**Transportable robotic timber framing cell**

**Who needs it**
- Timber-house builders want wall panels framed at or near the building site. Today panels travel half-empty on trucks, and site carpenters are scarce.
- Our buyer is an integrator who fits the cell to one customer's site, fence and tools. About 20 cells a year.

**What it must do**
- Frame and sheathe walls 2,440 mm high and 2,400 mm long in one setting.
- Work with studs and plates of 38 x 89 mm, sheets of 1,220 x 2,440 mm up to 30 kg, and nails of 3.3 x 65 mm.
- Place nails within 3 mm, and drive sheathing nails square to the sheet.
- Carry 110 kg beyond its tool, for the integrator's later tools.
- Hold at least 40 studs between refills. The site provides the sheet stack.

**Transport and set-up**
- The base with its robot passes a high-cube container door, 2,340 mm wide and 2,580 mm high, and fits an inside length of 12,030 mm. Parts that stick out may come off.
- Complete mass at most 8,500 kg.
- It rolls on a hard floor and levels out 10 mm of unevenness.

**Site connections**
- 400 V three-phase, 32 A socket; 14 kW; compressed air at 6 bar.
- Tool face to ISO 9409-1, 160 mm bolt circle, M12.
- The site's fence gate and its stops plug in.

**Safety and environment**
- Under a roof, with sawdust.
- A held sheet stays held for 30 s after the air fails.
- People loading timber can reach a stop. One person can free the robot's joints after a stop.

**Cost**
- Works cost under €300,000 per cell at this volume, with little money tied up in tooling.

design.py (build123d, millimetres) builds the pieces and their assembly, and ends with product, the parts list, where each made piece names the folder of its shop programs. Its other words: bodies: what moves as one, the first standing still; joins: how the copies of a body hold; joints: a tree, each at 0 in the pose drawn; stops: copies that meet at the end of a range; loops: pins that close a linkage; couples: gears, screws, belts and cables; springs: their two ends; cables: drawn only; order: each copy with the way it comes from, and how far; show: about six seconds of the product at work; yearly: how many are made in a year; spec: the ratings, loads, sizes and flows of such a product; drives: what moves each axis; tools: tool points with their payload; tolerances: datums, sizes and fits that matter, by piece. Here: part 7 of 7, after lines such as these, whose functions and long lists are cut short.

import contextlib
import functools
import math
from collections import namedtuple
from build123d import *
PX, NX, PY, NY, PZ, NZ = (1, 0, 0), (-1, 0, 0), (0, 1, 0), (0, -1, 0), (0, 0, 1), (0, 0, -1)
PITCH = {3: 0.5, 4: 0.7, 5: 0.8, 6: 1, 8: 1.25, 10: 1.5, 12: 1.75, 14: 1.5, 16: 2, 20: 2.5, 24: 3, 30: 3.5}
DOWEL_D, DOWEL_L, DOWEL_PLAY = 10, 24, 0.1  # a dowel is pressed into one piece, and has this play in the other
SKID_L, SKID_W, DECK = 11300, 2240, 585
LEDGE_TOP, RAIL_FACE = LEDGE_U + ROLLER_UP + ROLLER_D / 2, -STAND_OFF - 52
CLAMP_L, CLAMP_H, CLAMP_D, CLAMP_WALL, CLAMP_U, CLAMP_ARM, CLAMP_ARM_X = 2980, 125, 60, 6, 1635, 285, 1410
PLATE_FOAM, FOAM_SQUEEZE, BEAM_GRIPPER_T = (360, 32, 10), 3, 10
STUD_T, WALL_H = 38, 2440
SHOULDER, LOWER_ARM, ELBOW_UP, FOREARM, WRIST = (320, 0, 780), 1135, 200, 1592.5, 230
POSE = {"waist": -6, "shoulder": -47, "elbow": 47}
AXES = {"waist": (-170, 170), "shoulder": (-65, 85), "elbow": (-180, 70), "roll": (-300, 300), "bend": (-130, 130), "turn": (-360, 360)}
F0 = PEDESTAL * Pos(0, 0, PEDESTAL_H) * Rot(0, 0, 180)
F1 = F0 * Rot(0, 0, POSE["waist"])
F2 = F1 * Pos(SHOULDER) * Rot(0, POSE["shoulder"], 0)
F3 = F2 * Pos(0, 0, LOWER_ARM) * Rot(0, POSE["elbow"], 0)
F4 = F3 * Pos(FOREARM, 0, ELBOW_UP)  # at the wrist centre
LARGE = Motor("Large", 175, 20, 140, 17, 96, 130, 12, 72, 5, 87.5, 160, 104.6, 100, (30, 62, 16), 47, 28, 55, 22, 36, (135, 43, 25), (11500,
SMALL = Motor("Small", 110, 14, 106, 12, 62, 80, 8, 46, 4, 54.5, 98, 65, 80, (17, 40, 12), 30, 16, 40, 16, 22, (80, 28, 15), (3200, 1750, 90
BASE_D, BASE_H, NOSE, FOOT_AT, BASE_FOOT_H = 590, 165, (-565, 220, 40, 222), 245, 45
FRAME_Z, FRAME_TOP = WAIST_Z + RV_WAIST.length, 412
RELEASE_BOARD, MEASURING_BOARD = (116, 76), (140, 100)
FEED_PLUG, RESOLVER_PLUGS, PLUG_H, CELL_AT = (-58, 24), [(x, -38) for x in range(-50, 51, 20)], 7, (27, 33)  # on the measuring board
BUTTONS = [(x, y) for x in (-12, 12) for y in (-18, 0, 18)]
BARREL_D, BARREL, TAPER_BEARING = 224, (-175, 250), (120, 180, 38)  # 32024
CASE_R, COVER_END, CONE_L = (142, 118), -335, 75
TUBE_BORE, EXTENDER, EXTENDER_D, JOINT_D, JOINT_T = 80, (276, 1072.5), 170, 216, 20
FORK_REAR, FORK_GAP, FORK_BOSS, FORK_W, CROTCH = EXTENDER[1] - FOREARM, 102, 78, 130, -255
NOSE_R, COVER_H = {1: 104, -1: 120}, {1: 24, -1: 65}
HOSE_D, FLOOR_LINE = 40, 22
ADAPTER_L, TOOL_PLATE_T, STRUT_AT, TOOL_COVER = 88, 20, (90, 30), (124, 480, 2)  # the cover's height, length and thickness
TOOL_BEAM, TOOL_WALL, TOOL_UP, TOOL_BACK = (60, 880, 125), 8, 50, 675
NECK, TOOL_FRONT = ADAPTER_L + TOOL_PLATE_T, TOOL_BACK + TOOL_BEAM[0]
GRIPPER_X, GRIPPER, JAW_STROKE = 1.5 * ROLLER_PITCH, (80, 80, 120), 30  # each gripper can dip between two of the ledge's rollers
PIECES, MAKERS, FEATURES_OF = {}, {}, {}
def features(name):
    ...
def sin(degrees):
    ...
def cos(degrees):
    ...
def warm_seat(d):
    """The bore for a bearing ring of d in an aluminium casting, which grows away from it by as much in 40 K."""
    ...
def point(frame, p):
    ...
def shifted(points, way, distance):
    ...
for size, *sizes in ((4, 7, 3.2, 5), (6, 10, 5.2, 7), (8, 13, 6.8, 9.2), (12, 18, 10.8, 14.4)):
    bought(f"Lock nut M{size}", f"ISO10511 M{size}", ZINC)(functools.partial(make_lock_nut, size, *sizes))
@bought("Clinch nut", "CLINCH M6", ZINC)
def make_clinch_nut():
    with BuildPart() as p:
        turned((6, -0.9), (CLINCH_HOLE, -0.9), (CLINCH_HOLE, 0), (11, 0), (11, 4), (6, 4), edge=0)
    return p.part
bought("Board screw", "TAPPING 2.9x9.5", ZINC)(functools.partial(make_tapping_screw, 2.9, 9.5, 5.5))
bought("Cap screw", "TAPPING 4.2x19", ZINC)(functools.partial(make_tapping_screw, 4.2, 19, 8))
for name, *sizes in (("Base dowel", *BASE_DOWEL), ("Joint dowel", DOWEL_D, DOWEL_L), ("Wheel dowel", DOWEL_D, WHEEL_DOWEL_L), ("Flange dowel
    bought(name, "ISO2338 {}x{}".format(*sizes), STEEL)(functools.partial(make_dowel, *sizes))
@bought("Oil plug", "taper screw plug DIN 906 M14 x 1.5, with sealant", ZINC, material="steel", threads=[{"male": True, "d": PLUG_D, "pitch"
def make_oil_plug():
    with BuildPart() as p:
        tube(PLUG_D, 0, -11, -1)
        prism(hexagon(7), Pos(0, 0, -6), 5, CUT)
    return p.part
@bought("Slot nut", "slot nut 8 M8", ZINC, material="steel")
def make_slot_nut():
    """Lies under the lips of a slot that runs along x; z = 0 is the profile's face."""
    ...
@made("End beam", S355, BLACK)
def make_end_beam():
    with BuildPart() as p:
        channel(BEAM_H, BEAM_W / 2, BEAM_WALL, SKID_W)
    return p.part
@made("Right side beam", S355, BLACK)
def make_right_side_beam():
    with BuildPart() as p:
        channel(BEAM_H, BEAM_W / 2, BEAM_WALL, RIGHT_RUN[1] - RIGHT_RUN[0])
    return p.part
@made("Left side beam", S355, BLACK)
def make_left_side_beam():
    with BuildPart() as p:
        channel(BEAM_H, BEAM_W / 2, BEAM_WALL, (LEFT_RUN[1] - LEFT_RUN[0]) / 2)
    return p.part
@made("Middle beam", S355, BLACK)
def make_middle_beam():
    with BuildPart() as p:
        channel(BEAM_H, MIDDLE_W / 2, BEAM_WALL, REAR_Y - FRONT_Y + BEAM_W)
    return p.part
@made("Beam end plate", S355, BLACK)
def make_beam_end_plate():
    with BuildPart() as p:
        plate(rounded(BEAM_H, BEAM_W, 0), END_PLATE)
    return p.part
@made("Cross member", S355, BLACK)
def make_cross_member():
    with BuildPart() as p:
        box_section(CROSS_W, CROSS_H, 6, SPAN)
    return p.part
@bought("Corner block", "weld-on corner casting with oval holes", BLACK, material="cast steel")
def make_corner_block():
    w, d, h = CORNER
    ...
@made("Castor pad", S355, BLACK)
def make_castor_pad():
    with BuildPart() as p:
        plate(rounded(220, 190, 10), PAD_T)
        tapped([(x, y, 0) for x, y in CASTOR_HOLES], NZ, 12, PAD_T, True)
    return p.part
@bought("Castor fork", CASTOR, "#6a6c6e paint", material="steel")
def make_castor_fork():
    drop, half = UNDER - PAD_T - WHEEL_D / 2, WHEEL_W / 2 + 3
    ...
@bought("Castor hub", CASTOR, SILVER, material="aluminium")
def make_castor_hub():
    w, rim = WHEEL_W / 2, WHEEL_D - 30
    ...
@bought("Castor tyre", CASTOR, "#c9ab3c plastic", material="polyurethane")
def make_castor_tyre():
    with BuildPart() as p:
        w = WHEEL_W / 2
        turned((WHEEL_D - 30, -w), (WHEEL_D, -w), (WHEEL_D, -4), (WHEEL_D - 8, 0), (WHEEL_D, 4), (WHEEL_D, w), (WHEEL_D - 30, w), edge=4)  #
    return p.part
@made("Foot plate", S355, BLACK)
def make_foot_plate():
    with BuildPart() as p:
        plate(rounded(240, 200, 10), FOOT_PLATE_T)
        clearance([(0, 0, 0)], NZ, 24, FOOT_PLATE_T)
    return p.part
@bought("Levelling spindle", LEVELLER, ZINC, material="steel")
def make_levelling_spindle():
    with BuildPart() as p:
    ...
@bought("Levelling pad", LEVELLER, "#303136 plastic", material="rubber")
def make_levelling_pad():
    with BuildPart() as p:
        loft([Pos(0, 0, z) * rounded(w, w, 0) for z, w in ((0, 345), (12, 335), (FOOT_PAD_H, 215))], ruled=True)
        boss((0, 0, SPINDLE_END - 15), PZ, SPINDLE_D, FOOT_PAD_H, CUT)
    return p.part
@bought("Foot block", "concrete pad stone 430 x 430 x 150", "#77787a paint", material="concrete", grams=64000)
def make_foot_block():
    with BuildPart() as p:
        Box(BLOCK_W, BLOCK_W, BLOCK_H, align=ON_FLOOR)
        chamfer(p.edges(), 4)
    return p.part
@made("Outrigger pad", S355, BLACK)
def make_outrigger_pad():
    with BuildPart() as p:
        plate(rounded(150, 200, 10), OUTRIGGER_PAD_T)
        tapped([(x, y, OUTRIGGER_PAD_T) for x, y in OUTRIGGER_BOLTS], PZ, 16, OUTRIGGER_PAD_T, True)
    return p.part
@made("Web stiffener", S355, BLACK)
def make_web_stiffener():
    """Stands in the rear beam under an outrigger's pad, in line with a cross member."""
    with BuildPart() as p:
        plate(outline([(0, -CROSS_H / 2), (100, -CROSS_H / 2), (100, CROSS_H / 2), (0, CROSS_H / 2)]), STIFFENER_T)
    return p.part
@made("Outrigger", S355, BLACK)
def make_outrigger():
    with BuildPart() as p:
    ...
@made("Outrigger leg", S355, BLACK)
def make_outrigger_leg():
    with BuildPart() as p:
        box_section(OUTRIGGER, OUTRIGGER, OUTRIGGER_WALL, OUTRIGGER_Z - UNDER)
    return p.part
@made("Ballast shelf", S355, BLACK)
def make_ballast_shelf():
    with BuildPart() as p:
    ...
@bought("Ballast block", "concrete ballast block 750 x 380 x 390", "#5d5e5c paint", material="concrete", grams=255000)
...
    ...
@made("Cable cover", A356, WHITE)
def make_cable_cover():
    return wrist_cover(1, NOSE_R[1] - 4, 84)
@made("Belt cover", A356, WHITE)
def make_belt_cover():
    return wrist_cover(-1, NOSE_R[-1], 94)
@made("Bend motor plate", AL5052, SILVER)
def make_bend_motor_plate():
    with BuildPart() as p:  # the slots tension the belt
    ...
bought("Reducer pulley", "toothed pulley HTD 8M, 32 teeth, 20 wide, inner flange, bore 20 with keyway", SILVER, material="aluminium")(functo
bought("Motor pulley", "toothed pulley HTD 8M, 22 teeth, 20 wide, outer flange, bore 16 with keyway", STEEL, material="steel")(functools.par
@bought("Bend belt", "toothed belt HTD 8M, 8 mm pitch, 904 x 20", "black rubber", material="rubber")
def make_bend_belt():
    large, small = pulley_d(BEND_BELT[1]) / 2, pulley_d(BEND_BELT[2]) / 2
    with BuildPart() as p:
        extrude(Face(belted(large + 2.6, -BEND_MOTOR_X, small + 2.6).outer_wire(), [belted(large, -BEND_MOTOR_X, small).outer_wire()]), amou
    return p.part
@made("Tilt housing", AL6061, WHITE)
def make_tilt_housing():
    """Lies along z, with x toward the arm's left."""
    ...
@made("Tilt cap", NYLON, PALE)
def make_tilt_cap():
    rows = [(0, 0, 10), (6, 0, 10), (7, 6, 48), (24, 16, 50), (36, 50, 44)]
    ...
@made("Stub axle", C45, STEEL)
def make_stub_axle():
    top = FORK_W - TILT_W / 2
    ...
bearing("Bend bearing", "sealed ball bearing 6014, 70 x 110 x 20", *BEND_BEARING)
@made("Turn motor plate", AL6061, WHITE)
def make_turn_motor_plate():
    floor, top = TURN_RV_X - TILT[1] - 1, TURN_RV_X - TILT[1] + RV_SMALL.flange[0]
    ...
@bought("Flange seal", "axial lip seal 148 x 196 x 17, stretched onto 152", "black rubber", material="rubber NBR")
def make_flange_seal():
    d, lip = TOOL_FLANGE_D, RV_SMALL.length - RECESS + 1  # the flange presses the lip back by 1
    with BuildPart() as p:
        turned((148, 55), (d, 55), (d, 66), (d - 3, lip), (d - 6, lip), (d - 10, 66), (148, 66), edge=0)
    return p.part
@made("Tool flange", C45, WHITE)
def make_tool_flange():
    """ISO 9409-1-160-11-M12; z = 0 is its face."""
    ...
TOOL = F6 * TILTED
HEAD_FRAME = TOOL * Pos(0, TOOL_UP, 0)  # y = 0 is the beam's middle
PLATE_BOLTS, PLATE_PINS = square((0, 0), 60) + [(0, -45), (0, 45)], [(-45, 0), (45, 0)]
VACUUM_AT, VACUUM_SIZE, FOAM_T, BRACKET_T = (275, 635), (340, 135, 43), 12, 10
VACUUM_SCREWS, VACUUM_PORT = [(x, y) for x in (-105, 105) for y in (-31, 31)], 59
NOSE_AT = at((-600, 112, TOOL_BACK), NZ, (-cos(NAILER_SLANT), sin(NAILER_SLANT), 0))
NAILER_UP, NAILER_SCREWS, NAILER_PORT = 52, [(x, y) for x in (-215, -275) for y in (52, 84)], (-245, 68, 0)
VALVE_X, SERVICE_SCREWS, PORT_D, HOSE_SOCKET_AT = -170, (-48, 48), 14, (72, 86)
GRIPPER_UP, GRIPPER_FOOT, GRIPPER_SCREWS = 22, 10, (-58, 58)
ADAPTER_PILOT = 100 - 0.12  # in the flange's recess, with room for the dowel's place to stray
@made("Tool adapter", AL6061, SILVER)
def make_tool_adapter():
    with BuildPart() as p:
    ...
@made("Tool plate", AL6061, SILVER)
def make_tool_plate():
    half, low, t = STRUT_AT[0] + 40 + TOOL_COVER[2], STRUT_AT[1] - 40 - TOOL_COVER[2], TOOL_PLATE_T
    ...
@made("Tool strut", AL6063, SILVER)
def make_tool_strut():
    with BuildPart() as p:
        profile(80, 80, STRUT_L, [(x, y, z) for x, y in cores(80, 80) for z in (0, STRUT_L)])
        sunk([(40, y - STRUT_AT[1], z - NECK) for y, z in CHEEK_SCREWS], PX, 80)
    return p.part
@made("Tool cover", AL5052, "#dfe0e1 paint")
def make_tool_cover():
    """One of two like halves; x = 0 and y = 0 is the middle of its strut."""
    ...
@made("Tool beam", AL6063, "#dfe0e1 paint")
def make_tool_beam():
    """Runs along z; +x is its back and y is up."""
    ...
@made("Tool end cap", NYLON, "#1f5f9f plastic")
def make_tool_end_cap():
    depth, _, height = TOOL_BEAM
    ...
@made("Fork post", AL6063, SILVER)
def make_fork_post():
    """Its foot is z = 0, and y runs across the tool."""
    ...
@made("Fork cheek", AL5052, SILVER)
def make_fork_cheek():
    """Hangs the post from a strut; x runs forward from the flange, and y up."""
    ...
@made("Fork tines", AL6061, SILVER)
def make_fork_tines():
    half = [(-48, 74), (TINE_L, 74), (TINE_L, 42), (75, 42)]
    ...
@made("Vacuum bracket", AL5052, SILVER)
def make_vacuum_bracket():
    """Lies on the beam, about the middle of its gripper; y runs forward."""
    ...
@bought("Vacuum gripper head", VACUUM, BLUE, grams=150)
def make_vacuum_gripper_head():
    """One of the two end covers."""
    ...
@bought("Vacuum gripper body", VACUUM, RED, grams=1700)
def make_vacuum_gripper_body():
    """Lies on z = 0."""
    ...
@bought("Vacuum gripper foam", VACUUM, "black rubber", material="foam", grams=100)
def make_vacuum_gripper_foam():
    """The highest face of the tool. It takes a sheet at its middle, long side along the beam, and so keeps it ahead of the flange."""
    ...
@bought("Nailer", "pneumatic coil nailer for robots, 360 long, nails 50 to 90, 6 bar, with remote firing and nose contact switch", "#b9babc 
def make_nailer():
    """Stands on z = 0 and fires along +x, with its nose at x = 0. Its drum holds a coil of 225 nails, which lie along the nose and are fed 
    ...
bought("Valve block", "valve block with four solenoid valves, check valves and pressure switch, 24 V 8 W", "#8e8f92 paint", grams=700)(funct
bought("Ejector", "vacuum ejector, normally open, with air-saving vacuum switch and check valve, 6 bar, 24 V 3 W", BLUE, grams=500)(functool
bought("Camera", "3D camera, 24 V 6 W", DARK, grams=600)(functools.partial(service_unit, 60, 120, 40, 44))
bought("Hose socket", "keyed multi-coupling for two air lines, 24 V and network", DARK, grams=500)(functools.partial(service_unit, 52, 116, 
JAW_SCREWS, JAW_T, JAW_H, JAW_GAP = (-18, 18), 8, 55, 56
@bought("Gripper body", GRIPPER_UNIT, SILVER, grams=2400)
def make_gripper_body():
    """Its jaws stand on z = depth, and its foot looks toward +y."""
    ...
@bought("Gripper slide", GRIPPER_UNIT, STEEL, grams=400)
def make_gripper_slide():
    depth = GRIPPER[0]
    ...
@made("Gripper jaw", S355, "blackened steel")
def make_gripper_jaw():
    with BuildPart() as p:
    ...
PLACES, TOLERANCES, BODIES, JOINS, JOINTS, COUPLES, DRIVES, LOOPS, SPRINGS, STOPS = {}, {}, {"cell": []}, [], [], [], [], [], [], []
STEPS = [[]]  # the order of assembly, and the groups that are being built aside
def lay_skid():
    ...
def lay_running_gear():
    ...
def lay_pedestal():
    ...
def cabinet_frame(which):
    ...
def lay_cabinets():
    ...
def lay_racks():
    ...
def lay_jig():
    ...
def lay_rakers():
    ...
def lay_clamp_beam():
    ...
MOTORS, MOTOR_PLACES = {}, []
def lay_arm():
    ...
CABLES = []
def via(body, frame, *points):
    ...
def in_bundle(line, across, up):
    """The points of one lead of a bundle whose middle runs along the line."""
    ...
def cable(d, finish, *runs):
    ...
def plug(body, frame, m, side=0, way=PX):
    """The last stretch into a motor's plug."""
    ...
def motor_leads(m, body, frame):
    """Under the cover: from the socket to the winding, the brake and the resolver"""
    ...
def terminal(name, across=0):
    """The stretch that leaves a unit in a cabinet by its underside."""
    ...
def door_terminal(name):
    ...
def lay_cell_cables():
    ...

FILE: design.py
def lay_arm_cables():
    black, lime, frame, lower, upper = "black rubber", "#a6d420 rubber", "turning frame", "lower arm", "upper arm"
    waist = lambda x, y: via("cell", F0, (x, y, 150)) + via(frame, F1, (x, y, FRAME_TOP + 5))
    socket = lambda k, y, z: via("cell", F0, (NOSE[0] + 18, SOCKETS[k] + y, SOCKET_Z + z), (-420, SOCKETS[k] + 2 * y, SOCKET_Z + z - 10), (-280, SOCKETS[k] / 2 + 2 * y - 30, 80 + z), (-90, 2 * y - 20, 50 + z))
    box, mouth, feed = F1 * RELEASE, MEASURING_BOARD_Z - PLUG_H, (-FEED_PLUG[0], FEED_PLUG[1])
    board = lambda x, y: via(frame, box, (x, y, mouth), (x, y, -35)) + via(frame, F1, (130, 55 + y / 4, 462 + x / 5), (60, 55 + y / 4, 460 + x / 5), (15, 52 + y / 4, 470 + x / 5))
    rear = F3 * REARWARD

    # The hose carries working air, holding air, 24 V and the network to the tool. It slides in its guides, and takes the wrist's slack from the loop round the elbow.
    x, y, z = ARM_CLAMP
    cable(HOSE_D, black, via("cell", F0, (NOSE[0] + 18, SOCKETS[2], SOCKET_Z), (-420, SOCKETS[2], SOCKET_Z - 15), (-280, -25, 80), (-80, 10, 55)), waist(0, 16),
          via(frame, F1, (HOSE_POST_X, 20, HOSE_POST_CLAMP - 50), (HOSE_POST_X, 20, HOSE_POST_CLAMP + 60), (-90, 5, 880), (-330, -90, 890), (-470, -250, 905), (-330, -400, 900), (-20, -400, 880)),
          via(lower, F2, (130, -385, 300), (x, y - CLAMP_UP, z - 60), (x, y - CLAMP_UP, z + 60), (20, -388, 960), (-85, -375, 1240)),
          via(upper, F3, (-60, -260, 290), (70, 0, 348), (160, 225, 300), (230, 270, 80), (150, 130, -140), (70, 80, HOSE_TRAY[3] + CLAMP_UP), (-40, 80, HOSE_TRAY[3] + CLAMP_UP), (-330, 20, -90), (-500, 0, 60), (-490, 0, 170)),
          via(upper, rear, (0, 0, CONE_L - COVER_END), (0, -10, -COVER_END), (0, -10, 230)),
          via("forearm", F3 * FORWARD, (10, 10, -150), (10, 10, 270), (70, 0, HOSE_EXIT), (135, 0, 520), (SADDLE_PAD + SADDLE_UP, 0, SADDLE_AT - 50), (SADDLE_PAD + SADDLE_UP, 0, SADDLE_AT + 50)),
          via("forearm", F4, *((COVER_CLAMP_X + s, FORK_W + COVER_H[1] + CLAMP_UP, 0) for s in (-50, 50)), (70, 200, 45)),
          via("tool", TOOL, (140, 85, -70), (HOSE_SOCKET_AT[0] + 16, HOSE_SOCKET_AT[1] + 8, 0), (*HOSE_SOCKET_AT, ADAPTER_L - 36)))
    for name, across in (("Air inlet", 65), ("Air silencer", 35)):
        cable(12, "#1f5f9f rubber", door_terminal(name), via("cell", cabinet_frame("Tall"), (across - 70, 0, 190)), terminal("Air unit", across)[::-1])

    # Each motor has a power lead from the base's socket, and a brake and resolver lead from the boards.
    cable(6, black, socket(0, -8, 20), waist(-29, 15), via(frame, F1, (-30, 20, 470)), board(*feed)[::-1])
    z, edge = RELEASE_BOARD_Z + BOARD_T + 3, [size / 2 for size in RELEASE_BOARD]
    cable(7, black, socket(0, 4, -10), waist(-24, 25), via(frame, F1, (-26, 32, 455)), board(5, -30)[:0:-1],
          via(frame, box, (2, -38, -14), (0, -47, 0), (0, -57, 14), (0, -57, z - 16), (0, -50, z - 3), (0, -edge[1], z)))
    for (x, y), (a, b) in zip(BUTTONS, RESOLVER_PLUGS):  # each brake's pair leaves its motor's lead at the resolver's plug
        side = math.copysign(1, x)
        cable(3, black, via(frame, box, *((side * s, y, h) for s, h in ((edge[0], z), (71, z - 2), (79, 34), (78, 14), (69, 1), (60, -14))), (-a, b + 14, -22), (-a, b, -12), (-a, b, mouth)))
    for m, body, where in MOTOR_PLACES:
        motor_leads(m, body, where)
    # From the lower arm's window the leads hang in a loop that is long enough for the elbow's whole range. They enter their clamp from behind, and go back between the tray's two guides
    y, z, between = TRAY_GUIDES[1], HOSE_TRAY[3] + CLAMP_UP, (sum(TRAY_GUIDES) / 2, -113)
    elbow_loop = [(-140, -160, -258), (-230, -125, -230), (-228, -50, -188), (-140, y, z), *((x, y, z) for x in (-50, -12, 52, 80)),
                  (135, -30, -168), (175, -18, -156), (178, 18, -122), (138, 34, -107), *((x, *between) for x in (85, 20, -60)), (-120, 22, -108)]
    for k, (d, finish) in enumerate(((10, black), (6, black))):
        start = lambda n, x, y: board(-RESOLVER_PLUGS[n][0], RESOLVER_PLUGS[n][1]) if k else socket(1, -8, 34 - 11 * n) + waist(x, y)
        side = 9 * k - 4
        cable(d, finish if k else lime, start(0, -31, 2), via(frame, F1, (-22, 20, 455 + side), (-12, 64, 480 + side), (12, 135, 500 + side), (48, 205, 545 + side), (30, 250, 600 + side)), plug(frame, F1 * WAIST_MOTOR, LARGE, side))
        cable(6 if k else 14, finish if k else lime, start(1, -25, -13), via(frame, F1, (-5, -10, 450 + side), (-22, 30, 500 + side), (-14, 66, 530 + side), (16 + side, 140, 590), (45 + side, 205, 690), (95, 255 + side, 760)), plug(frame, F1 * Pos(SHOULDER) * SHOULDER_MOTOR, LARGE, side))
        for n in range(4):
            a, b = 11 * (n % 2) - 5, 11 * (n // 2) - 5 + 20 * k
            trunk = [start(2 + n, a, -20 - 11 * (n // 2)), via(frame, F1, (25 + a, -100, 475 + b), (210, -235 + a, 490 + b), (360 + b, -270 + a, 640)),
                     via(lower, F2, (60 + b, -290 + a, 120), (20 + a, -335 - b, 330), (20 + a, -285, 420 + b), (15 + a, -235 + b / 2, 530), (10 + a, -262 - b / 2, 760), (10 + a, -222, 868 + b), (-2 + a, -186, 880 + b), (-45 + a, -162, 888 + b))]
            under = via(upper, F3, *in_bundle(elbow_loop, *ELBOW_LEADS[4 * k + n][:2]), (-170 + a, b, -60))
            if n == 0:
                cable(d, finish, *trunk, under, plug(upper, F3 * ELBOW_MOTOR, LARGE, side))
            elif n == 1:
                cable(d, finish, *trunk, under, via(upper, F3, (-140, 170 + b, 30), (-10, 222 + b, 75), (65, 223 + side, 100)), plug(upper, F3 * ROLL_MOTOR, SMALL, side, NY))
            else:
                a, b = (11 * k - 5) * (1 if n == 2 else -1), 5 * (2 * n - 5)
                inside = [under, via(upper, rear, (a, 190, 330 + b), (a, 95, 22 - COVER_END + b), (a + b, 42, 24 - COVER_END), (a + b, 22, -COVER_END - 4), (a + b, 22, 230)), via("forearm", F3 * FORWARD, (a - 8, -20 + b, -200), (a - 14, -16 + b, 260), (a, b, EXTENDER[1]))]
                if n == 2:
                    cable(d, finish, *trunk, *inside, via("forearm", F4, (-455, 58, side), (-415, 82, side)), plug("forearm", F4 * BEND_MOTOR, SMALL, side))
                else:
                    cable(d, finish, *trunk, *inside, via("forearm", F4, (-440, 62, 25 + side), (-385, 84, 26 + side), (-338, 89, 25 + side), (-314, 112, 22 + side), (-292, 136, 12 + side), (-260, FORK_W + 9, side), (-45, FORK_W + 9, side), (-12, 133, side)),
                          via("wrist", F4, (0, 105, side), (-4, 76, side), (-26, 62, side), (-68, 61, side), (-89, 52, side)), plug("wrist", F4 * TURN_MOTOR, SMALL, side))

    blue, middle, (x, y) = "#1f5f9f rubber", TOOL_BACK + TOOL_BEAM[0] / 2, HOSE_SOCKET_AT
    port = lambda x, y, z: via("tool", HEAD_FRAME, (x, y, z), (x, y, z + math.copysign(14, middle - z)))
    inside = lambda start, end, y, z: via("tool", HEAD_FRAME, *((x, y, z) for x in (start + math.copysign(22, end - start), end - math.copysign(22, end - start))))
    for k, (end, z) in enumerate(((VALVE_X, TOOL_BACK), (0, TOOL_BACK), (0, TOOL_FRONT))):  # working air, holding air, network
        a, b = x + 5 * cos(120 * k), y - TOOL_UP + 5 * sin(120 * k)
        cable(6, blue if z == TOOL_BACK else black, via("tool", HEAD_FRAME, (a, b, ADAPTER_L), (a, b, TOOL_BACK - 40)), port(a, b, TOOL_BACK)[1:], inside(a, end, b - 14, middle + 4 * k - 2), port(end, 5 * (z == TOOL_BACK), z)[::-1])
    for k, (end, up, z) in enumerate(((GRIPPER_X, GRIPPER_UP, TOOL_FRONT), (-GRIPPER_X, GRIPPER_UP, TOOL_FRONT), point(NOSE_AT, NAILER_PORT))):
        cable(6, blue, port(VALVE_X + 5 - 5 * k, -4, TOOL_BACK), inside(VALVE_X, end, -8, middle + 4), port(end, up, z)[::-1])
    for side in (1, -1):
        x, z = side * VACUUM_AT[0], VACUUM_AT[1] + VACUUM_PORT
        cable(10, blue, port(4 * side, -4, TOOL_BACK), via("tool", HEAD_FRAME, (side * 40, 2, middle + 12), (x - side * 70, 8, middle + 4), (x - side * 10, 24, z), (x, 50, z), (x, TOOL_BEAM[2] / 2 + BRACKET_T, z)))

def copies(name):
    return [where * MAKERS[name]() for where in PLACES[name]]


def threads(name):
    """The tapped holes of a bought piece."""
    return [{"male": False, "d": f["d"], "pitch": PITCH[f["d"]], "from": f["at"], "to": shifted([f["at"]], f["out"], -f["depth"])[0]} for f in features(name) if f["kind"].startswith("tap")]


def tolerances(name):
    """A casting's bored seats are H7."""
    seats = [{"at": shifted([f["at"]], f["out"], -f["depth"] / 2)[0], "d": f["d"], "size": "H7"} for f in features(name) if f["kind"] == "seat"]
    return seats and {"general": "ISO 2768-mK", "features": seats}


OVER_RACK, AT_RACK = (17.4, 67.6, -26, -70.9, 96, -45.9), (17.9, 77.6, -32.8, -70.3, 95.3, -42.8)
BEFORE_JIG, AT_JIG, LET_GO = (-104.4, -49.2, 58.6, 87.6, 104.2, 0.3), (-102.7, -36.6, 53.6, 86.2, 102.1, -7.4), (-102.3, -36.7, 53.7, 86.4, 101.7, -7.3)
BEFORE_HEAD, AT_HEAD = (-70.7, -51.5, 14.2, 47.1, 76.3, -38.2), (-73.9, -44.1, 7.4, 49.5, 77.8, -40.4)
BEFORE_FOOT, AT_FOOT = (-18, 16.5, 38.9, -21.5, 122.7, -27), (-19.7, 21.5, 37.4, -22.7, 119.1, -26.5)
PINCH = LEDGE_TOP + WALL_H - (CLAMP_U - CLAMP_H / 2 - BEAM_GRIPPER_T - PLATE_FOAM[2] + FOAM_SQUEEZE)  # the beam's travel when the top plate lies on the studs


def move(seconds, *angles, **others):
    return {"move": {**{axis: round(angle - POSE.get(axis, 0), 1) for axis, angle in zip(AXES, angles)}, **others}, "seconds": seconds}


def jaws(travel):
    return {"left jaw": travel, "right jaw": travel}


if __name__ == "__main__":
    for lay in (lay_skid, lay_running_gear, lay_pedestal, lay_cabinets, lay_racks, lay_jig, lay_rakers, lay_clamp_beam, lay_arm, lay_cell_cables, lay_arm_cables):
        lay()
    assembly = Compound(children=[
        *copies("Middle beam"),  # Middle beam
        *copies("Beam end plate"),  # Beam end plate
        *copies("Right side beam"),  # Right side beam
        *copies("Left side beam"),  # Left side beam
        *copies("Cross member"),  # Cross member
        *copies("Rack sill"),  # Rack sill
        *copies("End beam"),  # End beam
        *copies("Corner block"),  # Corner block
        *copies("Castor pad"),  # Castor pad
        *copies("Foot plate"),  # Foot plate
        *copies("Outrigger pad"),  # Outrigger pad
        *copies("Seat plate"),  # Seat plate
        *copies("Web stiffener"),  # Web stiffener
        *copies("Upright foot"),  # Upright foot
        *copies("Cable tray"),  # Cable tray
        *copies("Cabinet deck"),  # Cabinet deck
        *copies("Guard post"),  # Guard post
        *copies("Guard rail"),  # Guard rail
        *copies("Guard top"),  # Guard top
        *copies("Castor fork"),  # Castor fork
        *copies("Castor hub"),  # Castor hub
        *copies("Castor tyre"),  # Castor tyre
        *copies("Bolt M12x25, thread lock"),  # Bolt M12x25, thread lock
        *copies("Levelling pad"),  # Levelling pad
        *copies("Levelling spindle"),  # Levelling spindle
        *copies("Foot block"),  # Foot block
        *copies("Outrigger"),  # Outrigger
        *copies("Outrigger leg"),  # Outrigger leg
        *copies("Ballast shelf"),  # Ballast shelf
        *copies("Raker lug"),  # Raker lug
        *copies("Screw M16x30, thread lock"),  # Screw M16x30, thread lock
        *copies("Pedestal flange"),  # Pedestal flange
        *copies("Pedestal drum"),  # Pedestal drum
        *copies("Pedestal rib"),  # Pedestal rib
        *copies("Pedestal top"),  # Pedestal top
        *copies("Base dowel"),  # Base dowel
        *copies("Drum grommet"),  # Drum grommet
        *copies("Pedestal grommet"),  # Pedestal grommet
        *copies("Earth lug"),  # Earth lug
        *copies("Screw M6x10"),  # Screw M6x10
        *copies("Low cabinet floor"),  # Low cabinet floor
        *copies("Low mounting plate"),  # Low mounting plate
        *copies("Low cabinet shell"),  # Low cabinet shell
        *copies("Clinch nut"),  # Clinch nut
        *copies("Low cabinet lip"),  # Low cabinet lip
        *copies("Low cabinet roof"),  # Low cabinet roof
        *copies("Button screw M8x12"),  # Button screw M8x12
        *copies("Low cable entry"),  # Low cable entry
        *copies("Arm drive unit"),  # Arm drive unit
        *copies("Braking resistor"),  # Braking resistor
        *copies("Arm computer"),  # Arm computer
        *copies("Side cover"),  # Side cover
        *copies("Button screw M6x10"),  # Button screw M6x10
        *copies("Cabinet handle"),  # Cabinet handle
        *copies("Button screw M6x12"),  # Button screw M6x12
        *copies("Low cabinet door"),  # Low cabinet door
        *copies("Low door gasket"),  # Low door gasket
        *copies("Vent filter"),  # Vent filter
        *copies("Screw M6x12"),  # Screw M6x12
        *copies("Lock nut M6"),  # Lock nut M6
        *copies("Cabinet fan"),  # Cabinet fan
        *copies("Screw M4x10"),  # Screw M4x10
        *copies("Hinge side leaf"),  # Hinge side leaf
        *copies("Hinge door leaf"),  # Hinge door leaf
        *copies("Monitor grommet"),  # Monitor grommet
        *copies("Monitor"),  # Monitor
        *copies("Screw M6x16"),  # Screw M6x16
        *copies("Tall cabinet floor"),  # Tall cabinet floor
        *copies("Tall mounting plate"),  # Tall mounting plate
        *copies("Tall cabinet shell"),  # Tall cabinet shell
        *copies("Tall cabinet lip"),  # Tall cabinet lip
        *copies("Tall cabinet roof"),  # Tall cabinet roof
        *copies("Tall cable entry"),  # Tall cable entry
        *copies("Breaker block"),  # Breaker block
        *copies("Contactor pair"),  # Contactor pair
        *copies("Power supply"),  # Power supply
        *copies("Safety controller"),  # Safety controller
        *copies("Beam drive"),  # Beam drive
        *copies("Vision computer"),  # Vision computer
        *copies("Air unit"),  # Air unit
        *copies("Supply inlet"),  # Supply inlet
        *copies("Screw M4x16"),  # Screw M4x16
        *copies("Lock nut M4"),  # Lock nut M4
        *copies("Air inlet"),  # Air inlet
        *copies("Switch nut"),  # Switch nut
        *copies("Air silencer"),  # Air silencer
        *copies("Fence socket"),  # Fence socket
        *copies("Pendant socket"),  # Pendant socket
        *copies("Pendant holder"),  # Pendant holder
        *copies("Pendant"),  # Pendant
        *copies("Air receiver"),  # Air receiver
        *copies("Tall cabinet door"),  # Tall cabinet door
        *copies("Tall door gasket"),  # Tall door gasket
        *copies("Stop button"),  # Stop button
        *copies("Release key"),  # Release key
        *copies("Mode switch"),  # Mode switch
        *copies("Reset button"),  # Reset button
        *copies("Main switch"),  # Main switch
        *copies("Front post"),  # Front post
        *copies("Rear post"),  # Rear post
        *copies("Front trough leg"),  # Front trough leg
        *copies("Rear trough leg"),  # Rear trough leg
        *copies("Screw M8x80"),  # Screw M8x80
        *copies("Slot nut"),  # Slot nut
        *copies("Stop station"),  # Stop station
        *copies("Screw M8x16"),  # Screw M8x16
        *copies("Right rack tie"),  # Right rack tie
        *copies("Button screw M8x50"),  # Button screw M8x50
        *copies("Left rack tie"),  # Left rack tie
        *copies("Bearer"),  # Bearer
        *copies("Post plate"),  # Post plate
        *copies("Bearer track"),  # Bearer track
        *copies("Track rollers"),  # Track rollers
        *copies("Gusset"),  # Gusset
        *copies("Screw M8x20"),  # Screw M8x20
        *copies("Flat cap"),  # Flat cap
        *copies("Trough bar"),  # Trough bar
        *copies("Rear end leg"),  # Rear end leg
        *copies("Left trough rail"),  # Left trough rail
        *copies("Right trough rail"),  # Right trough rail
        *copies("Rear trough wall"),  # Rear trough wall
        *copies("Roller"),  # Roller
        *copies("Front end leg"),  # Front end leg
        *copies("Front trough wall"),  # Front trough wall
        *copies("End strap"),  # End strap
        *copies("Button screw M8x16"),  # Button screw M8x16
        *copies("Lower upright"),  # Lower upright
        *copies("Bolt M12x110"),  # Bolt M12x110
        *copies("Lock nut M12"),  # Lock nut M12
        *copies("Upper upright"),  # Upper upright
        *copies("Splice plate"),  # Splice plate
        *copies("Screw M8x100"),  # Screw M8x100
        *copies("Splice cover"),  # Splice cover
        *copies("Stand-off"),  # Stand-off
        *copies("Ledge arm"),  # Ledge arm
        *copies("Screw M8x90"),  # Screw M8x90
        *copies("Tie"),  # Tie
        *copies("Knee brace"),  # Knee brace
        *copies("Outer ledge rail"),  # Outer ledge rail
        *copies("Small cap"),  # Small cap
        *copies("Outer rail"),  # Outer rail
        *copies("Outer roller strip"),  # Outer roller strip
        *copies("Grey cap"),  # Grey cap
        *copies("Middle ledge rail"),  # Middle ledge rail
        *copies("Ledge gripper"),  # Ledge gripper
        *copies("Plate gripper foam"),  # Plate gripper foam
        *copies("Button screw M8x60"),  # Button screw M8x60
        *copies("Middle rail"),  # Middle rail
        *copies("Middle roller strip"),  # Middle roller strip
        *copies("Large cap"),  # Large cap
        *copies("Cable clip"),  # Cable clip
        *copies("Stay"),  # Stay
        *copies("Raker plate"),  # Raker plate
        *copies("Long raker"),  # Long raker
        *copies("Rear tie"),  # Rear tie
        *copies("Short raker"),  # Short raker
        *copies("Rung"),  # Rung
        *copies("Ballast block"),  # Ballast block
        *copies("Lift post"),  # Lift post
        *copies("Lift rack"),  # Lift rack
        *copies("Lift carriage"),  # Lift carriage
        *copies("Lift pinion"),  # Lift pinion
        *copies("Carriage plate"),  # Carriage plate
        *copies("Clamp arm"),  # Clamp arm
        *copies("Screw M8x35, thread lock"),  # Screw M8x35, thread lock
        *copies("Screw M8x25, thread lock"),  # Screw M8x25, thread lock
        *copies("Gearbox adapter"),  # Gearbox adapter
        *copies("Lift motor"),  # Lift motor
        *copies("Lift output shaft"),  # Lift output shaft
        *copies("Right lift gearbox"),  # Right lift gearbox
        *copies("Screw M6x40, thread lock"),  # Screw M6x40, thread lock
        *copies("Left lift gearbox"),  # Left lift gearbox
        *copies("Clamp beam"),  # Clamp beam
        *copies("Clamp pad"),  # Clamp pad
        *copies("Screw M6x30, thread lock"),  # Screw M6x30, thread lock
        *copies("Beam gripper"),  # Beam gripper
        *copies("Button screw M6x16, thread lock"),  # Button screw M6x16, thread lock
        *copies("Base"),  # Base
        *copies("Stop pin"),  # Stop pin
        *copies("Waist reducer case"),  # Waist reducer case
        *copies("Waist reducer output"),  # Waist reducer output
        *copies("Waist reducer input"),  # Waist reducer input
        *copies("Screw M12x50, thread lock"),  # Screw M12x50, thread lock
        *copies("Waist wheel"),  # Waist wheel
        *copies("Screw M8x30, thread lock"),  # Screw M8x30, thread lock
        *copies("Waist seal"),  # Waist seal
        *copies("Turning frame"),  # Turning frame
        *copies("Screw M16x60, thread lock"),  # Screw M16x60, thread lock
        *copies("Cable tube"),  # Cable tube
        *copies("Bolt M24x70, thread lock"),  # Bolt M24x70, thread lock
        *copies("Connector plate"),  # Connector plate
        *copies("Blank plate"),  # Blank plate
        *copies("Base socket"),  # Base socket
        *copies("Base plug"),  # Base plug
        *copies("Screw M5x16"),  # Screw M5x16
        *copies("Nose lid"),  # Nose lid
        *copies("Oil plug"),  # Oil plug
        *copies("Large motor flange"),  # Large motor flange
        *copies("Large motor shaft"),  # Large motor shaft
        *copies("Large rotor"),  # Large rotor
        *copies("Large motor bearing inner ring"),  # Large motor bearing inner ring
        *copies("Large motor bearing outer ring"),  # Large motor bearing outer ring
        *copies("Large motor housing"),  # Large motor housing
        *copies("Large stator"),  # Large stator
        *copies("Stator pin"),  # Stator pin
        *copies("Large wave spring"),  # Large wave spring
        *copies("Large motor shield"),  # Large motor shield
        *copies("Large brake hub"),  # Large brake hub
        *copies("Large brake"),  # Large brake
        *copies("Screw M5x55, thread lock"),  # Screw M5x55, thread lock
        *copies("Resolver rotor"),  # Resolver rotor
        *copies("Large motor cover"),  # Large motor cover
        *copies("Resolver stator"),  # Resolver stator
        *copies("Motor socket"),  # Motor socket
        *copies("Large tie bolt"),  # Large tie bolt
        *copies("Terminal lid"),  # Terminal lid
        *copies("Screw M4x10, thread lock"),  # Screw M4x10, thread lock
        *copies("Large motor seal"),  # Large motor seal
        *copies("Large key"),  # Large key
        *copies("Waist pinion"),  # Waist pinion
        *copies("End washer"),  # End washer
        *copies("Button screw M8x16, thread lock"),  # Button screw M8x16, thread lock
        *copies("Screw M12x40, thread lock"),  # Screw M12x40, thread lock
        *copies("Straight plug"),  # Straight plug
        *copies("Hose post"),  # Hose post
        *copies("Screw M6x16, thread lock"),  # Screw M6x16, thread lock
        *copies("Hose clamp"),  # Hose clamp
        *copies("Screw M6x20"),  # Screw M6x20
        *copies("Hose clamp cap"),  # Hose clamp cap
        *copies("Cap screw"),  # Cap screw
        *copies("Release box"),  # Release box
        *copies("Button boot"),  # Button boot
        *copies("Brake release board"),  # Brake release board
        *copies("Board screw"),  # Board screw
        *copies("Measuring board"),  # Measuring board
        *copies("Screw M5x65, thread lock"),  # Screw M5x65, thread lock
        *copies("Shoulder reducer case"),  # Shoulder reducer case
        *copies("Shoulder reducer output"),  # Shoulder reducer output
        *copies("Shoulder reducer input"),  # Shoulder reducer input
        *copies("Screw M12x55, thread lock"),  # Screw M12x55, thread lock
        *copies("Lower arm"),  # Lower arm
        *copies("Window grommet"),  # Window grommet
        *copies("Balancer housing"),  # Balancer housing
        *copies("Balancer bush"),  # Balancer bush
        *copies("Balancer wiper"),  # Balancer wiper
        *copies("Outer spring"),  # Outer spring
        *copies("Middle spring"),  # Middle spring
        *copies("Inner spring"),  # Inner spring
        *copies("Balancer rod"),  # Balancer rod
        *copies("Balancer piston"),  # Balancer piston
        *copies("Screw M20x50, thread lock"),  # Screw M20x50, thread lock
        *copies("Balancer cap"),  # Balancer cap
        *copies("Rod end"),  # Rod end
        *copies("Rod end ring"),  # Rod end ring
        *copies("Trunnion pin"),  # Trunnion pin
        *copies("Grease nipple"),  # Grease nipple
        *copies("Crank pin"),  # Crank pin
        *copies("Arm housing"),  # Arm housing
        *copies("Elbow reducer case"),  # Elbow reducer case
        *copies("Elbow reducer output"),  # Elbow reducer output
        *copies("Elbow reducer input"),  # Elbow reducer input
        *copies("Hose tray"),  # Hose tray
        *copies("Lead insert"),  # Lead insert
        *copies("Screw M8x16, thread lock"),  # Screw M8x16, thread lock
        *copies("Tube shaft"),  # Tube shaft
        *copies("Tube seal"),  # Tube seal
        *copies("Tube bearing inner ring"),  # Tube bearing inner ring
        *copies("Tube bearing outer ring"),  # Tube bearing outer ring
        *copies("Small reducer case"),  # Small reducer case
        *copies("Small reducer output"),  # Small reducer output
        *copies("Small reducer input"),  # Small reducer input
        *copies("Small motor flange"),  # Small motor flange
        *copies("Small motor shaft"),  # Small motor shaft
        *copies("Small rotor"),  # Small rotor
        *copies("Small motor bearing inner ring"),  # Small motor bearing inner ring
        *copies("Small motor bearing outer ring"),  # Small motor bearing outer ring
        *copies("Small motor housing"),  # Small motor housing
        *copies("Small stator"),  # Small stator
        *copies("Small wave spring"),  # Small wave spring
        *copies("Small motor shield"),  # Small motor shield
        *copies("Small brake hub"),  # Small brake hub
        *copies("Small brake"),  # Small brake
        *copies("Screw M4x40, thread lock"),  # Screw M4x40, thread lock
        *copies("Small motor cover"),  # Small motor cover
        *copies("Small tie bolt"),  # Small tie bolt
        *copies("Small motor seal"),  # Small motor seal
        *copies("Small key"),  # Small key
        *copies("Angled plug"),  # Angled plug
        *copies("Bearing shim"),  # Bearing shim
        *copies("Roll wheel"),  # Roll wheel
        *copies("Screw M10x80, thread lock"),  # Screw M10x80, thread lock
        *copies("Wheel dowel"),  # Wheel dowel
        *copies("Roll sleeve"),  # Roll sleeve
        *copies("Roll pinion"),  # Roll pinion
        *copies("Screw M10x75, thread lock"),  # Screw M10x75, thread lock
        *copies("Joint dowel"),  # Joint dowel
        *copies("Gear cover"),  # Gear cover
        *copies("Cover seal"),  # Cover seal
        *copies("Screw M6x55, thread lock"),  # Screw M6x55, thread lock
        *copies("Hose cone"),  # Hose cone
        *copies("Screw M5x16, thread lock"),  # Screw M5x16, thread lock
        *copies("Arm extender"),  # Arm extender
        *copies("Screw M10x40, thread lock"),  # Screw M10x40, thread lock
        *copies("Hose saddle"),  # Hose saddle
        *copies("Hose saddle cap"),  # Hose saddle cap
        *copies("Centring ring"),  # Centring ring
        *copies("Wrist fork"),  # Wrist fork
        *copies("Screw M10x35, thread lock"),  # Screw M10x35, thread lock
        *copies("Tilt housing"),  # Tilt housing
        *copies("Bend reducer case"),  # Bend reducer case
        *copies("Bend reducer output"),  # Bend reducer output
        *copies("Bend reducer input"),  # Bend reducer input
        *copies("Stub axle"),  # Stub axle
        *copies("Bend bearing inner ring"),  # Bend bearing inner ring
        *copies("Bend bearing outer ring"),  # Bend bearing outer ring
        *copies("Bend motor plate"),  # Bend motor plate
        *copies("Motor pulley"),  # Motor pulley
        *copies("Screw M6x20, thread lock"),  # Screw M6x20, thread lock
        *copies("Bend belt"),  # Bend belt
        *copies("Reducer pulley"),  # Reducer pulley
        *copies("Cable cover"),  # Cable cover
        *copies("Button screw M6x35, thread lock"),  # Button screw M6x35, thread lock
        *copies("Belt cover"),  # Belt cover
        *copies("Screw M6x80, thread lock"),  # Screw M6x80, thread lock
        *copies("Screw M6x12, thread lock"),  # Screw M6x12, thread lock
        *copies("Turn motor plate"),  # Turn motor plate
        *copies("Screw M8x80, thread lock"),  # Screw M8x80, thread lock
        *copies("Flange seal"),  # Flange seal
        *copies("Tilt cap"),  # Tilt cap
        *copies("Tool flange"),  # Tool flange
        *copies("Screw M10x20, thread lock"),  # Screw M10x20, thread lock
        *copies("Flange dowel"),  # Flange dowel
        *copies("Tool adapter"),  # Tool adapter
        *copies("Screw M12x35, thread lock"),  # Screw M12x35, thread lock
        *copies("Tool plate"),  # Tool plate
        *copies("Tool strut"),  # Tool strut
        *copies("Screw M8x40, thread lock"),  # Screw M8x40, thread lock
        *copies("Hose socket"),  # Hose socket
        *copies("Screw M10x45, thread lock"),  # Screw M10x45, thread lock
        *copies("Fork post"),  # Fork post
        *copies("Fork cheek"),  # Fork cheek
        *copies("Screw M8x110"),  # Screw M8x110
        *copies("Lock nut M8"),  # Lock nut M8
        *copies("Fork tines"),  # Fork tines
        *copies("Tool cover"),  # Tool cover
        *copies("Button screw M8x12, thread lock"),  # Button screw M8x12, thread lock
        *copies("Tool beam"),  # Tool beam
        *copies("Nailer"),  # Nailer
        *copies("Valve block"),  # Valve block
        *copies("Ejector"),  # Ejector
        *copies("Camera"),  # Camera
        *copies("Tool end cap"),  # Tool end cap
        *copies("Vacuum bracket"),  # Vacuum bracket
        *copies("Button screw M6x20, thread lock"),  # Button screw M6x20, thread lock
        *copies("Vacuum gripper head"),  # Vacuum gripper head
        *copies("Vacuum gripper body"),  # Vacuum gripper body
        *copies("Vacuum gripper foam"),  # Vacuum gripper foam
        *copies("Button screw M6x55, thread lock"),  # Button screw M6x55, thread lock
        *copies("Gripper body"),  # Gripper body
        *copies("Gripper slide"),  # Gripper slide
        *copies("Screw M8x20, thread lock"),  # Screw M8x20, thread lock
        *copies("Gripper jaw"),  # Gripper jaw
    ])
    for name, entry in PIECES.items():
        if "bought" in entry and threads(name):
            entry["threads"] = entry.get("threads", []) + threads(name)
        elif "folder" in entry and tolerances(name):
            TOLERANCES[name] = tolerances(name)
    for name, pilot, dowel in (("Tool flange", 100, -8), ("Tool adapter", ADAPTER_PILOT, 8)):
        TOLERANCES[name] = {"general": "ISO 2768-mK", "datums": [(90, 0, 0), (pilot / 2, 0, -3)], "features": [{"at": (0, 80, dowel), "d": 12, "size": "H7", "position": 0.03}]}
    TOLERANCES["Tool adapter"]["features"] += [{"at": (x, y, ADAPTER_L - 4), "d": DOWEL_D, "size": "H7", "position": 0.05} for x, y in PLATE_PINS]
    TOLERANCES["Tool plate"] = {"general": "ISO 2768-mK", "features": [{"at": (x, y, 4), "d": DOWEL_D + DOWEL_PLAY, "size": "H8", "position": 0.06} for x, y in PLATE_PINS]}
    # The gear cover's dowels are held to the tube's bearing seat on one side, and to the seal's seat on the other.
    for name, frame, way, bore, d in (("Arm housing", REARWARD, -1, (warm_seat(TAPER_BEARING[1]) / 2, 0, -BARREL[0] - 20), DOWEL_D), ("Gear cover", Pos(), 1, (COVER_SEAL[1] / 2, 0, -COVER_END - 4), DOWEL_D + DOWEL_PLAY)):
        TOLERANCES[name]["datums"] = [point(frame, (-132, 0, -BARREL[0])), point(frame, bore)]
        TOLERANCES[name]["features"] += [{"at": point(frame, (a, b, 6 * way - BARREL[0])), "d": d, "size": "H7", "position": 0.06} for a, b in CASE_DOWELS]
    TOLERANCES["together"] = [["Tilt housing", "Turn motor plate"], ["Roll wheel", "Tube shaft"]]  # their dowel holes are reamed through both

product = {
    "name": "Robotic timber framing cell with a six-axis arm", "yearly": 20,
    "pieces": PIECES, "bodies": BODIES, "joins": JOINS, "joints": JOINTS, "stops": STOPS, "couples": COUPLES, "loops": LOOPS, "springs": SPRINGS, "drives": DRIVES,
    "tools": [{"on": "Tool beam-1", "at": point(HEAD_FRAME, (0, TOOL_BEAM[2] / 2, VACUUM_AT[1])), "payload_kg": 110}],  # the arm's 175 kg at the flange, less the tool and its hose; the heaviest sheet weighs 30 kg
    # 400 V 3~ 32 A: supply inlet > main switch > breakers and residual current device > safety contactors > arm drive unit (six motors) and beam drive (two motors, 5 A peak each).
    # The arm's motors are wound for 1.75 N m an ampere: the three large ones take 22 A, and 53 A for a second at their peak, from drives of 60 A; the three small ones 7 and 18 A, from drives of 30 A.
    # What they give back goes through the drive unit's chopper into the braking resistor, whose cable also carries its thermal switch's pair.
    # The motors never give their full power together: the arm drive unit draws 19 A at most, and the whole cell 23 A.
    # 24 V 20 A: power supply > fuses > safety controller, computers, monitor, fan, pendant, air unit, valve block, ejector, camera and the plate grippers' vacuum switches.
    # 24 V 5.4 A for the brakes: fuse > the fourth poles of both contactors, in series > arm computer's terminals > signal plug > a lead of its own > release board (three brakes of 1.2 A and three of 0.6 A, each behind 2 A).
    # The board's switches, worked and read back by the computer's safety board, are the second channel. The release key latches: once turned it bridges the two poles and locks the drives off, so one person can go to the six buttons.
    # The measuring board excites the six resolvers, converts them 8000 times a second, and reports by RS-485 to the arm computer, which closes the drives' loops. The lift motors' resolvers and brakes share their cables.
    # The stop button, the three stop stations in series, and the pendant's stop and enabling switch go to the safety controller on two channels each. In teach mode the arm moves at 250 mm/s, and only while that switch is held.
    # At a stop it has the drives stop the arm, and drops both contactors, which cuts the motors' and the brakes' supply, and the dump valve; safe torque off follows when the brakes have closed. Only the reset button lifts a stop.
    # The site's fence isn't part of the cell; its gate switch and gate lock plug into the fence socket. The gate stays locked while a vacuum switch reports a load.
    # Working air, 6 bar: air inlet > air unit's dump valve > floor line > base plug > hose > valve block (grippers, nailer); check valves keep the jaws shut when it is dumped through the silencer.
    # Holding air, which no stop dumps: air inlet > check valve > receiver > the tool's ejector, which is open without current.
    # The plates' grippers have a line of their own: air inlet > second check valve > receiver on the tall cabinet > the two bistable valves of the beam's and the ledge's grippers.
    # If the supply fails, the pressure switch has the arm set its sheet down: the tool's receiver gives 20 litres between 6 and 4 bar, a minute of the ejector at 20 litres a minute.
    # A drive's rated torque is that of holding and slow moves, and its speed that of light ones: the controller keeps each motor within its power.
    # The ranges are the bare arm's: the controller keeps it off the jig and the racks, and with the hose on keeps the roll and the turn to 220 degrees each way
    "cables": CABLES,
    "order": STEPS[0], "tolerances": TOLERANCES,
    # While the beam lifts the top plate, the arm takes the outermost stud from the left rack and stands it on the bottom plate; the beam pinches it with 500 N, and the arm toe-nails its head and its foot.
    # For each further stud the beam eases the plate up by 2 mm. Sheathing nails go in square, but 10 to 20 degrees aslant in the bottom row and just above it; the arm rolls the finished wall along the ledge by its vacuum grippers.
    "show": [move(1.8, *OVER_RACK, clamp=620), move(0.5, *AT_RACK, clamp=790), move(0.2, clamp=860, **jaws(JAW_GAP - STUD_T)), move(0.5, *OVER_RACK, clamp=1030),
             move(1.3, -9, -19, -3, 35, 123, -50, clamp=1480), move(1.3, *BEFORE_JIG, clamp=PINCH + 35), move(0.4, *AT_JIG), move(0.2, clamp=PINCH), move(0.2, *LET_GO, **jaws(0)), move(0.3, *BEFORE_JIG),
             move(0.4, -87, -60, 36, 66, 93, -17), move(0.4, *BEFORE_HEAD), move(0.2, *AT_HEAD), move(0.2, *BEFORE_HEAD),
             move(0.6, -33, -17, 6, 37, 116, -49), move(0.6, *BEFORE_FOOT), move(0.2, *AT_FOOT), move(0.2, *BEFORE_FOOT), move(0.5, 0, -11, 37, -7, 85, -20)],
    "spec": {"grams": 7000000, "volts": 400, "watts": 14000, "size": [SKID_L, None, None],  # the mass is an estimate: 1,220 kg of arm, and the cell from its sections
             "mates": [["Tool flange-1", "PCD 160"]]},
}
